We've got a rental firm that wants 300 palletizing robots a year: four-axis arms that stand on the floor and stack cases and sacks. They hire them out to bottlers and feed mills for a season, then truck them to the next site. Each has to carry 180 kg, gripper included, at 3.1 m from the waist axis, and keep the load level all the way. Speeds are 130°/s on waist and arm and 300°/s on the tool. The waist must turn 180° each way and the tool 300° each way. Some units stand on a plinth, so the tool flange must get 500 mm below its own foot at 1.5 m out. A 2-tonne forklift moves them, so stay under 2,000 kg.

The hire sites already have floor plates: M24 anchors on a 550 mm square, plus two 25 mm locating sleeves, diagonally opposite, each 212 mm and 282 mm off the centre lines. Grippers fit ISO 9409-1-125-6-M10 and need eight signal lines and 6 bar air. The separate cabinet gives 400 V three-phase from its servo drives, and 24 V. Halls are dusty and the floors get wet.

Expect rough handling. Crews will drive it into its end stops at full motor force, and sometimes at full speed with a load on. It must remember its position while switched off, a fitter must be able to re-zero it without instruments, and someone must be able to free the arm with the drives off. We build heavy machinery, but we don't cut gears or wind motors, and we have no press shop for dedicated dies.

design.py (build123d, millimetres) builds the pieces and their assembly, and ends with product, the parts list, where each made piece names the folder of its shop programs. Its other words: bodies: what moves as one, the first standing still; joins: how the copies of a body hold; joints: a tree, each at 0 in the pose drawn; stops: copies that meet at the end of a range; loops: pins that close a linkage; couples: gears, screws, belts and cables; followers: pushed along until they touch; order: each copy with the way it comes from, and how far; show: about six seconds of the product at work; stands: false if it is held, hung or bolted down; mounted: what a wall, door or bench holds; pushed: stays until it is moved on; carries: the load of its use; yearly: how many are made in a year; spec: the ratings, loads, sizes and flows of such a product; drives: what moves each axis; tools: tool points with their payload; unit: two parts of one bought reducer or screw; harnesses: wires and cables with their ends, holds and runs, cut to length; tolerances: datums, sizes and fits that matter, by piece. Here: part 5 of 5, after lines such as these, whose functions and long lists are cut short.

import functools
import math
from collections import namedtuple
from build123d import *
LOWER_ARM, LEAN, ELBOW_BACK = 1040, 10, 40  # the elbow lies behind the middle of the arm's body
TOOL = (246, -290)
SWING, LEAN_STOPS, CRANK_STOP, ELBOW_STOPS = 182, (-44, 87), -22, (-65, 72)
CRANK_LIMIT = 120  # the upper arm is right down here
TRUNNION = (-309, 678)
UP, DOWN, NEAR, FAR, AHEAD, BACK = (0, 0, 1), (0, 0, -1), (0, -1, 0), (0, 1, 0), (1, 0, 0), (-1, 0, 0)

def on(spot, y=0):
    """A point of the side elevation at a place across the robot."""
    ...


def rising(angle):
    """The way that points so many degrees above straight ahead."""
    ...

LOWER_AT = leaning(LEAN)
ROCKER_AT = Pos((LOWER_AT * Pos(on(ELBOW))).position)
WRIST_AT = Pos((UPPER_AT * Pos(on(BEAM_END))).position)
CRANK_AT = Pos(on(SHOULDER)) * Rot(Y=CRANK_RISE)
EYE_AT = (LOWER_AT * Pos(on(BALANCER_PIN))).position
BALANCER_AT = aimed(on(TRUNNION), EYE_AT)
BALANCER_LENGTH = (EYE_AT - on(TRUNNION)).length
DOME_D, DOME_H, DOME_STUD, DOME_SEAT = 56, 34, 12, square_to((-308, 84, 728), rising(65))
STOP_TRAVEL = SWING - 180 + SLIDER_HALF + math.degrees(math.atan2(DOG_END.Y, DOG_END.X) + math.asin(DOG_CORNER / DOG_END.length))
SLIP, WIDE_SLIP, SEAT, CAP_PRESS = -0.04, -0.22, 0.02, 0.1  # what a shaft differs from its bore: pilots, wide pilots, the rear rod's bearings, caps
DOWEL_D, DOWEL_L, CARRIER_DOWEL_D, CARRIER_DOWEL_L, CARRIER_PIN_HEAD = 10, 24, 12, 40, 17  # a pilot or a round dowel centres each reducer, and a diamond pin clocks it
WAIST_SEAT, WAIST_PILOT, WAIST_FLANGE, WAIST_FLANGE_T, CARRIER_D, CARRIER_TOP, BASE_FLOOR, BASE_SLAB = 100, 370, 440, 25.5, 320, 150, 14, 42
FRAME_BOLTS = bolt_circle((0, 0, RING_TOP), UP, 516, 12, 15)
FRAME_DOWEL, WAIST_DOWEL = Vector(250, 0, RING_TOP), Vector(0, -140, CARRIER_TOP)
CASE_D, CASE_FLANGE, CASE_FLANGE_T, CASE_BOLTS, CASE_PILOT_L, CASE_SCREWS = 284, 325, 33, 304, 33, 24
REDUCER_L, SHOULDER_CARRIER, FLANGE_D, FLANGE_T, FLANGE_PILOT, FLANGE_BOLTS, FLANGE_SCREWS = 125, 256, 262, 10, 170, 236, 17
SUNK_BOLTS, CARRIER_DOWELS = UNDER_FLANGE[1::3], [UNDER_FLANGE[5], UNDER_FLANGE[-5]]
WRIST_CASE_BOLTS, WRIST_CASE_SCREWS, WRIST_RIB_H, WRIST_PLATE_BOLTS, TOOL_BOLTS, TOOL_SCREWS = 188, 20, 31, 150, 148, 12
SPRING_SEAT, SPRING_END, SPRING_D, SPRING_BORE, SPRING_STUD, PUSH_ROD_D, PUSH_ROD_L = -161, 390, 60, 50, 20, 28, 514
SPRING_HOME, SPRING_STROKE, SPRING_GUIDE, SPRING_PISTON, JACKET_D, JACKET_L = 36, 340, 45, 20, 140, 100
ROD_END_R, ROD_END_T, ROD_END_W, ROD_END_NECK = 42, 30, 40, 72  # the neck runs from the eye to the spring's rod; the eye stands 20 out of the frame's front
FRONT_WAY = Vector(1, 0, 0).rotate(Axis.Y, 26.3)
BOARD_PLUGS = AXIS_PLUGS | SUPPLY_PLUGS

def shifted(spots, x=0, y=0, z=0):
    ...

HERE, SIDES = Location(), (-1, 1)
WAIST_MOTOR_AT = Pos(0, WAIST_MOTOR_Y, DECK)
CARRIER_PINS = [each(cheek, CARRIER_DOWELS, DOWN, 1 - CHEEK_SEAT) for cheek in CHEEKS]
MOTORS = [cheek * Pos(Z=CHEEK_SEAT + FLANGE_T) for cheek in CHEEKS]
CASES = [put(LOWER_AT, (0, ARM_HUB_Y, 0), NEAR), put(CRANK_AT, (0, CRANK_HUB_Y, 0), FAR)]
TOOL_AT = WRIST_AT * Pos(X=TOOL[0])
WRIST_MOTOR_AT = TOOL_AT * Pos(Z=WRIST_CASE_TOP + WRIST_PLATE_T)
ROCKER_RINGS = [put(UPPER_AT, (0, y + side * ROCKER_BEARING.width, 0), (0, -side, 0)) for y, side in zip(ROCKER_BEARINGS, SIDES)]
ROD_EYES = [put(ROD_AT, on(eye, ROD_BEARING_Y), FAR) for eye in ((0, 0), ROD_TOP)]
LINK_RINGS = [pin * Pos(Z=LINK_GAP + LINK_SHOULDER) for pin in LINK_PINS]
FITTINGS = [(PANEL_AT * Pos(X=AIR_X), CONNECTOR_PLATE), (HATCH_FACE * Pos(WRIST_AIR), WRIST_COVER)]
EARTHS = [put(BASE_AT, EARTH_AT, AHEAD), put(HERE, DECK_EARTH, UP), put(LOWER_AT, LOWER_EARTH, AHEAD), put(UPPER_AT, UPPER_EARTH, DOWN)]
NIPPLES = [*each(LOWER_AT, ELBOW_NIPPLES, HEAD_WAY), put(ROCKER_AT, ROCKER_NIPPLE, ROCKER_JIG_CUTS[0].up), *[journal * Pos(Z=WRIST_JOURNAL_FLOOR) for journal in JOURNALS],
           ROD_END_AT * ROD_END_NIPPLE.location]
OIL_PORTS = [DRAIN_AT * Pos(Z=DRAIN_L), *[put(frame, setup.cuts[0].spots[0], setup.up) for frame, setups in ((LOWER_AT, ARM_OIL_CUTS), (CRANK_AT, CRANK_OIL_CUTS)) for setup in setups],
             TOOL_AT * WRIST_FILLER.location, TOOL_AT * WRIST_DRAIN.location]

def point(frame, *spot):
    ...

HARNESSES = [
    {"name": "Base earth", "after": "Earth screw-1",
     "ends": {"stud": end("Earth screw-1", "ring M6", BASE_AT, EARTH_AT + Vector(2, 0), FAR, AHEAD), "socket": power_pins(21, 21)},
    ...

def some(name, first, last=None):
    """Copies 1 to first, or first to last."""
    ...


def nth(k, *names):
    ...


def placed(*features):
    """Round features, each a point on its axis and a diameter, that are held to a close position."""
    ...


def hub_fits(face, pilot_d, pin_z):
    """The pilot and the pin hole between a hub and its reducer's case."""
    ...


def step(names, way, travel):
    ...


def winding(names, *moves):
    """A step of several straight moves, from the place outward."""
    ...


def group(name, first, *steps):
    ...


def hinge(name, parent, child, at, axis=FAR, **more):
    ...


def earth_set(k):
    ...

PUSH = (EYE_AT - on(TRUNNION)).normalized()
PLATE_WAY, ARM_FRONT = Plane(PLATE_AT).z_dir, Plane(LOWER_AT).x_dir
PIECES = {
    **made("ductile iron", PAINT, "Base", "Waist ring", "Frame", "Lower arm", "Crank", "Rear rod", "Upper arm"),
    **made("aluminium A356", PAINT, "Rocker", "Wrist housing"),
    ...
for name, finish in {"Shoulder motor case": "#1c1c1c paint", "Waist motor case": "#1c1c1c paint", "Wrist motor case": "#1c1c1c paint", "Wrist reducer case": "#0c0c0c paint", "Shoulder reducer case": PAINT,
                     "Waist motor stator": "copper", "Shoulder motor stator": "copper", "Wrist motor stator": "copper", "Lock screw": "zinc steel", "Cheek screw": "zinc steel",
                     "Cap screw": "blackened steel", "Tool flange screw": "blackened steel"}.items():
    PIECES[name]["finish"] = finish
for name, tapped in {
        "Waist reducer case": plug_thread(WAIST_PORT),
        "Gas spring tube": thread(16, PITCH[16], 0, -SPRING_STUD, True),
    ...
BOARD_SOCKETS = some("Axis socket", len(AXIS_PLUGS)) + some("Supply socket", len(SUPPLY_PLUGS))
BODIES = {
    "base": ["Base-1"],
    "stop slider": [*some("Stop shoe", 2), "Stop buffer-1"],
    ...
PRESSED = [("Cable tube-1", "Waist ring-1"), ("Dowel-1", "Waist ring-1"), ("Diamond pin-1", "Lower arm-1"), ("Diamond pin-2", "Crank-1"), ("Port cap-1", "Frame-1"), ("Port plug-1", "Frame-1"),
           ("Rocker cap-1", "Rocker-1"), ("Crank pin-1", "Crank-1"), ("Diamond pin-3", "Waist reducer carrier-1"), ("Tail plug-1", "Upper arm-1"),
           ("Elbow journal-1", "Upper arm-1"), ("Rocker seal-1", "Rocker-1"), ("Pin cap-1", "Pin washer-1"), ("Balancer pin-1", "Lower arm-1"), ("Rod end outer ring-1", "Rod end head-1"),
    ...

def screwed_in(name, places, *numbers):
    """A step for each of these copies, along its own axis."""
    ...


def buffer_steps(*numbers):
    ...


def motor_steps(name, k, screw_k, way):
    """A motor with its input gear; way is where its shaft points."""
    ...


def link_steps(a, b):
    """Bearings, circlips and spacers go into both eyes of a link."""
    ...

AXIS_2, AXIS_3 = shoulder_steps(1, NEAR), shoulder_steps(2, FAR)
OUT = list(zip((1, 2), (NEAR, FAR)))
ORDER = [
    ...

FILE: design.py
    step("@waist reducer", UP, 120), step(some("Waist case screw", 16), UP, 80), step("Drain pipe-1", PLATE_WAY, 100), *screwed_in("Taper plug", OIL_PORTS, 1),
    step(["Stop ring-1", "Input O-ring-1", *some("Oil way O-ring", 2)], UP, 40),
    group("stop slider", "Stop buffer-1", step(some("Stop shoe", 2), UP, 20)), step("@stop slider", UP, 40),
    group("waist ring", "Waist ring-1", step("Cable tube-1", UP, 170), step([*nth(1, "Dowel", "Gear shaft seal", "Keeper washer"), *some("Oil plug washer", 2)], UP, 50),
          step(["Keeper screw-1", *some("Oil plug", 2)], UP, 50), step("Stop dog-1", DOWN, 50), step("Dog screw-1", DOWN, 70)),
    step("@waist ring", UP, 120), step(some("Waist ring screw", 14), UP, 110),  # all on the deck is screwed down before the frame covers it
    group("waist motor", *motor_steps("Waist", 1, 1, DOWN)),  # it goes in once the waist ring is seated, with its brake released, so that its gear finds the mesh
    step("@waist motor", UP, 124), step(some("Motor screw", 4), UP, 340),
    group("board", "Measuring board-1", step(BOARD_SOCKETS, AHEAD, 30)),
    group("mast", "Mast-1", step(some("Standoff", 4), BACK, 20), step("@board", AHEAD, 50), step(some("Board screw", 4), AHEAD, 50), step("Box gasket-1", AHEAD, 60), step("Board box-1", AHEAD, 60),
          step(some("Box screw", 4), BACK, 30), step(some("Box nut", len(BOARD_PLUGS)), AHEAD, 30), step("Air swivel-1", BACK, 30), step("Fitting nut-3", AHEAD, 40)),
    step("@mast", UP, 60), step(some("Mast screw", 2), UP, 40),
    group("frame", "Frame-1", *buffer_steps(1, 2), step("Rod buffer-1", DOME_SEAT.z_dir, 30)),
    step("@frame", UP, 380), *[winding(f"Frame screw-{k}", (0, 0, -55), (at.X / 4, at.Y / 4, 0)) for k, at in enumerate(FRAME_BOLTS, 1)],
    *[step(copy, UP, 850) for copy in earth_set(2)],
    *AXIS_2[0], *AXIS_3[0],
    group("rod end", "Rod end head-1", step(nth(1, "Rod end outer ring", "Rod end inner ring"), FAR, 40), *screwed_in("Grease nipple", NIPPLES, 6)),
    group("lower arm", "Lower arm-1", *[step(f"Elbow seal-{k}", way, 60) for k, way in OUT], step("Elbow spacer-1", FAR, 120), *[step(nth(k, "Elbow bearing cup", "Elbow bearing cone"), way, 50) for k, way in OUT],
          *[step(f"Sealing disc-{k}", way, 20) for k, way in OUT], *screwed_in("Grease nipple", NIPPLES, 1, 2), *buffer_steps(3), step("@rod end", FAR, 100), step("Balancer pin-1", FAR, 130),
          step("Balancer pin screw-1", FAR, 130), *AXIS_2[1]),
    group("rear rod", "Rear rod-1", *[step(nth(k, "Rod bearing outer ring", "Rod bearing inner ring"), FAR, 50) for k in (1, 2)], step(some("Rod circlip", 2), FAR, 20), step(some("Thrust washer", 2), NEAR, 30)),
    group("crank", "Crank-1", step("@rear rod", rising(130), 160), step("Crank pin-1", FAR, 100), step("Crank circlip-1", FAR, 20), *AXIS_3[1]),
    step(["@lower arm", "@crank"], AHEAD, 950), *AXIS_2[2], *AXIS_3[2], step("Port cap-1", NEAR, 30), step("Port plug-1", FAR, 30),
    group("connector plate", "Connector plate-1", step(["Power socket-1", *some("Signal socket", 2), "Air fitting-1"], PLATE_WAY, 30), step([*some("Socket nut", 2), "Fitting nut-1"], -PLATE_WAY, 20),
          step(some("Socket screw", 4), PLATE_WAY, 30), step("Tie post-1", -PLATE_WAY, 30), step("Post screw-1", PLATE_WAY, 30)),
    *[step(copy, PLATE_WAY, 120) for copy in earth_set(1)], step("@connector plate", PLATE_WAY, 180), step(some("Cover screw", 4), PLATE_WAY, 80),
    group("upper arm", "Upper arm-1", *buffer_steps(4, 5, 6)),
    step("@upper arm", UP, 250), step("Rocker journal-1", NEAR, 100), step(some("Journal screw", 6), NEAR, 130), step("Elbow journal-1", FAR, 140), step("Tie rod-1", NEAR, 280),
    step("Tail shaft-1", FAR, 130), step("Tail screw-1", FAR, 160), step("Tail plug-1", FAR, 30), *[step(f"Tail cap-{k}", way, 30) for k, way in OUT],
    group("lower link", "Lower link-1", *link_steps(1, 2), step("Link pin-2", FAR, 80)),
    step("@lower link", BACK, 300), step("Link pin-1", FAR, 80),
    group("rocker", "Rocker-1", *[step(nth(k, "Rocker bearing cup", "Rocker bearing cone"), -Vector(way), 50) for k, way in OUT], step("Rocker seal-1", FAR, 20),
          *screwed_in("Grease nipple", NIPPLES, 3)),
    step("@rocker", NEAR, 140), *[step(name, NEAR, 90) for name in nth(1, "Rocker shim", "Journal washer", "Tie rod nut", "Tie rod lock nut", "Rocker cap")],
    group("wrist motor", *motor_steps("Wrist", 1, 4, DOWN)),
    group("motor plate", "Motor plate-1", step("Gear shaft seal-2", DOWN, 20)),
    group("wrist drive", ["Wrist reducer case-1", "Wrist reducer carrier-1"], step(["Wrist O-ring-1", "Input O-ring-4"], UP, 20), step("@motor plate", UP, 20), step(some("Motor plate screw", 4), UP, 40),
          step("@wrist motor", UP, 110), step(some("Motor screw", 5, 8), UP, 220)),
    group("wrist", "Wrist housing-1", *[step(names, way, 100) for k, way in OUT for names in (f"End cover-{k}", nth(k, "Wrist bearing cup", "Wrist bearing cone"), f"Wrist seal-{k}")]),
    step("@wrist", AHEAD, 250),
    *[move for k, way in OUT for move in (step(f"Journal shim-{k}", way, 30), step(f"Wrist journal-{k}", way, 100), step(some("Journal screw", 6 * k + 1, 6 * k + 6), way, 40),
                                          step(f"Grease nipple-{k + 3}", way, 90), step(f"Wrist cap-{k}", way, 20), step(some("Cap screw", 3 * k - 2, 3 * k), way, 30))],
    *[step(copy, Plane(EARTHS[k - 1]).z_dir, 80) for k in (3, 4) for copy in earth_set(k)],
    group("upper link", "Upper link-1", *link_steps(3, 4)),
    step("@upper link", UP, 200), step(some("Link stud", 2), FAR, 60), step(some("Stud screw", 2), FAR, 80), step(some("Pin washer", 2), NEAR, 50), step(some("Lock screw", 2), NEAR, 60),
    step("Pin cap-1", NEAR, 20),
    step("@wrist drive", DOWN, 240), *screwed_in("Taper plug", OIL_PORTS, 6, 7),  # the trunk is tied through the open floor first; its leads reach down to the motor
    step(some("Wrist case screw", WRIST_CASE_SCREWS), DOWN, 130), step("Tool flange-1", DOWN, 20), step(some("Tool flange screw", TOOL_SCREWS), DOWN, 40),
    group("balancer head", "Balancer head-1", *[step(f"Trunnion bush-{k}", way, 30) for k, way in OUT]),
    group("balancer", "Balancer housing-1", step("Balancer end-1", -PUSH, 50), step(nth(1, "Gas spring tube", "Gas spring rod"), PUSH, 230), step("@balancer head", PUSH, 780),
          step(some("Balancer screw", 8), PUSH, 40)),
    step("@balancer", -PUSH, 800), *[step(f"Trunnion pin-{k}", way, 60) for k, way in OUT], step("Valve plug-1", -PUSH, 30),  # the spring's rod is screwed on its end empty, and then filled
    group("button panel", "Button panel-1", step(some("Brake button", 4), AHEAD, 30), step(some("Button nut", 4), BACK, 15)),
    step("@button panel", BACK, 60), step(some("Cover screw", 21, 24), BACK, 40),
    group("front cover", "Front cover-1", step("Battery holder-1", FRONT_WAY, 70), step(some("Holder screw", 4), FRONT_WAY, 20)),
    step("@front cover", FRONT_WAY, 80), step(some("Cover screw", 5, 8), FRONT_WAY, 40), step("Cable guide-1", FRONT_WAY, 200), step(some("Guide screw", 2), FRONT_WAY, 40),
    step(some("Arm cover", 2), ARM_FRONT, 30), step(some("Cover screw", 9, 16), ARM_FRONT, 30),
    group("wrist cover", "Wrist cover-1", step(["Signal socket-3", "Air fitting-2"], AHEAD, 30), step(["Socket nut-3", "Fitting nut-2"], BACK, 20)),
    step("@wrist cover", AHEAD, 40), step(some("Cover screw", 17, 20), AHEAD, 30),
]

SPRING_OUT = SPRING_SEAT + SPRING_HOME + SPRING_STROKE - (BALANCER_LENGTH - ROD_END_NECK - PUSH_ROD_L)
product = {
    "name": "Four-axis palletizing robot, 180 kg, 3.1 m",
    "yearly": 300,
    "pieces": PIECES,
    "bodies": BODIES,
    # The weld is a MAG seam. Dowels, wrapped bushes, shaft seals and standoffs are oversize as sold, but drawn at their seats' size; all screws but the earth's get locking compound
    "joins": [*[[a, b, "press"] for a, b in PRESSED], ["Balancer end-1", "Balancer housing-1", "weld"], *[[socket, "Measuring board-1", "solder"] for socket in BOARD_SOCKETS],
              *[[clip, link, "snap"] for clip, link in zip(some("Link circlip", 4) + some("Rod circlip", 2), 2 * ["Lower link-1"] + 2 * ["Upper link-1"] + 2 * ["Rear rod-1"])],
              ["Crank circlip-1", "Crank-1", "snap"], ["Stop ring-1", "Waist reducer case-1", "rests"], *[[shoe, "Stop buffer-1", "glue"] for shoe in some("Stop shoe", 2)]],
    # The ranges run to the stops; the controller keeps 2 degrees short of them.
    "joints": [
        hinge("axis 1", "base", "frame", (0, 0, WAIST_SEAT), UP, range=[-SWING, SWING]),
        hinge("stop slider", "base", "stop slider", (0, 0, WAIST_SEAT + WAIST_FLANGE_T), UP, range=[-STOP_TRAVEL, STOP_TRAVEL]),
        # Axis 3 is the pitch of crank and upper arm alike. As on any parallelogram arm, the elbow's buffers keep it within ELBOW_STOPS of axis 2,
        # so each of the two has its range with the other about a quarter of the way from an end of its own; a robot on the floor reaches that at about 70 degrees of axis 3.
        # From 5 degrees of lean backward, the controller lets axis 3 rise half a degree less for each degree, which keeps the rear rod 2 degrees or more off its buffer.
        hinge("axis 2", "frame", "lower arm", CASES[0].position, range=[lean - LEAN for lean in LEAN_STOPS], after={"axis 3": 15}),
        hinge("axis 3", "frame", "crank", CASES[1].position, range=[CRANK_STOP, CRANK_LIMIT], after={"axis 2": 42}),
        hinge("elbow", "lower arm", "upper arm", ROCKER_AT.position),
        hinge("crank pin", "crank", "rear rod", ROD_EYES[0].position),
        hinge("rocker pivot", "upper arm", "rocker", ROCKER_RINGS[0].position),
        hinge("anchor", "frame", "lower link", LINK_RINGS[0].position),
        hinge("rocker front pin", "rocker", "upper link", LINK_RINGS[2].position),
        hinge("wrist pivot", "upper arm", "wrist", WRIST_AT.position),
        hinge("axis 4", "wrist", "flange", point(TOOL_AT, 0, 0, -226), UP, range=[-300, 300]),
        hinge("trunnion", "frame", "balancer", on(TRUNNION)),
        {"name": "push rod", "type": "slide", "on": "balancer", "moves": "push rod", "at": point(BALANCER_AT, 0, 0, SPRING_END - 30), "axis": list(PUSH), "range": [SPRING_OUT - SPRING_STROKE, SPRING_OUT]},
        hinge("waist rotor", "frame", "waist rotor", WAIST_MOTOR_AT.position, UP),
        hinge("axis 2 rotor", "frame", "axis 2 rotor", MOTORS[0].position),
        hinge("axis 3 rotor", "frame", "axis 3 rotor", MOTORS[1].position),
        hinge("wrist rotor", "wrist", "wrist rotor", WRIST_MOTOR_AT.position, UP)],
    "loops": [{"between": pair, "at": list(at), "axis": list(FAR)} for pair, at in [
        (["rear rod", "upper arm"], ROD_EYES[1].position), (["lower link", "rocker"], LINK_RINGS[1].position), (["upper link", "wrist"], LINK_RINGS[3].position), (["push rod", "lower arm"], EYE_AT)]],
    "couples": [{"follows": rotor, "drive": axis, "ratio": ratio, "between": pair, "unit": True} for rotor, axis, ratio, pair in [
        ("waist rotor", "axis 1", 200, nth(1, "Waist input gear", "Waist reducer carrier")), ("axis 2 rotor", "axis 2", -192, nth(1, "Shoulder input gear", "Shoulder reducer case")),
        ("axis 3 rotor", "axis 3", -192, nth(2, "Shoulder input gear", "Shoulder reducer case")), ("wrist rotor", "axis 4", 81, nth(1, "Wrist input gear", "Wrist reducer carrier"))]],
    "followers": [{"joint": "stop slider", "between": [shoe, "Stop dog-1"], "pushed": True} for shoe in some("Stop shoe", 2)],
    "stops": [{"joint": joint, "at": at, "between": pair} for joint, at, pair in [
        *[(joint, side * travel, [shoe, "Stop ring-1"]) for joint, travel in (("stop slider", STOP_TRAVEL), ("axis 1", SWING)) for side, shoe in zip(SIDES, some("Stop shoe", 2))],
        ("axis 2", LEAN_STOPS[0] - LEAN, ["Lower arm-1", "Buffer-1"]), ("axis 2", LEAN_STOPS[1] - LEAN, ["Buffer-3", "Frame-1"]), ("axis 3", CRANK_STOP, ["Crank-1", "Buffer-2"])]],
    # Motor torque x ratio x 0.8, but no more than the reducer's rating: the shoulder's motors would give 4915. Peak is 3 times that, or 2.5 times the reducer's rating.
    # At full speed the motors turn at 4050 to 4330 rpm, against 345 to 370 V of their own.
    # With 180 kg, weight asks at most 4390 N m of axis 3; with ramps of 0.5 s the mean square is that of 4840 over a loaded move, and of 3630 over a cycle.
    # Of axis 2 it asks 6000 at 85 degrees of lean, of which the balancer takes 3460; 1800 are left for the drive at 3.1 m of reach, and at most 3200, leaning right back.
    "drives": [
        {"joint": "axis 1", "by": nth(1, "Waist motor stator", "Waist motor rotor"), "rated": 3050, "peak": 7840, "speed": 130, "brake": True},
        {"joint": "axis 2", "by": nth(1, "Shoulder motor stator", "Shoulder motor rotor"), "rated": 4900, "peak": 12250, "speed": 130, "brake": True},
        {"joint": "axis 3", "by": nth(2, "Shoulder motor stator", "Shoulder motor rotor"), "rated": 4900, "peak": 12250, "speed": 130, "brake": True},
        {"joint": "axis 4", "by": nth(1, "Wrist motor stator", "Wrist motor rotor"), "rated": 740, "peak": 2200, "speed": 300, "brake": True}],
    "tools": [{"on": "Tool flange-1", "at": point(TOOL_AT, 0, 0, TOOL[1]), "payload_kg": 180}],
    "carries": [{"on": ["Tool flange-1"], "newtons": 1770}],
    "stands": False,
    "mounted": ["Base-1"],  # by four M24 anchors, which belong to the floor
    "spec": {"grams": 1650000, "volts": 400, "mates": [["Tool flange-1", "PCD 125"]],
             "flows": [{"of": "air", "bar": 6, "in": point(FITTINGS[0][0], 0, 0, 9), "out": point(FITTINGS[1][0], 0, 0, 9), "bore": 4}]},
    # The reducers are ordered with their pin holes to the same position as the castings'.
    "tolerances": {
        "Frame": placed(*[(point(pin, 0, 0, 10), CARRIER_DOWEL_D) for pair in CARRIER_PINS for pin in pair]),
        "Shoulder reducer carrier": placed(*[(at, CARRIER_DOWEL_D) for at in shifted(CARRIER_DOWELS, z=REDUCER_L - CASE_PILOT_L - 5)]),
        "Waist ring": placed(((0, 0, CARRIER_TOP - 2), CARRIER_D), (WAIST_DOWEL + Vector(0, 0, 5), DOWEL_D)),
        "Waist reducer carrier": placed(((0, 0, CARRIER_TOP - 2), CARRIER_D + SLIP), (WAIST_DOWEL - Vector(0, 0, 5), DOWEL_D)),
        "Lower arm": hub_fits(LOWER_AT.inverse() * CASES[0], CASE_D, -5), "Crank": hub_fits(CRANK_AT.inverse() * CASES[1], CASE_D, -5)},
    "order": ORDER,
    "harnesses": HARNESSES,
    "show": [{"move": dict(zip(("axis 1", "axis 2", "axis 3", "axis 4"), pose)), "seconds": seconds} for pose, seconds in [
        ((-30, 10, 20, 30), 1), ((-30, 20, 35, 30), 0.6), ((-30, -12, 10, 30), 0.8), ((50, 10, 0, -140), 1.8), ((50, 55, 15, -140), 1), ((50, 15, 0, -140), 0.8), ((0, 0, 0, 0), 1.2)]],
}
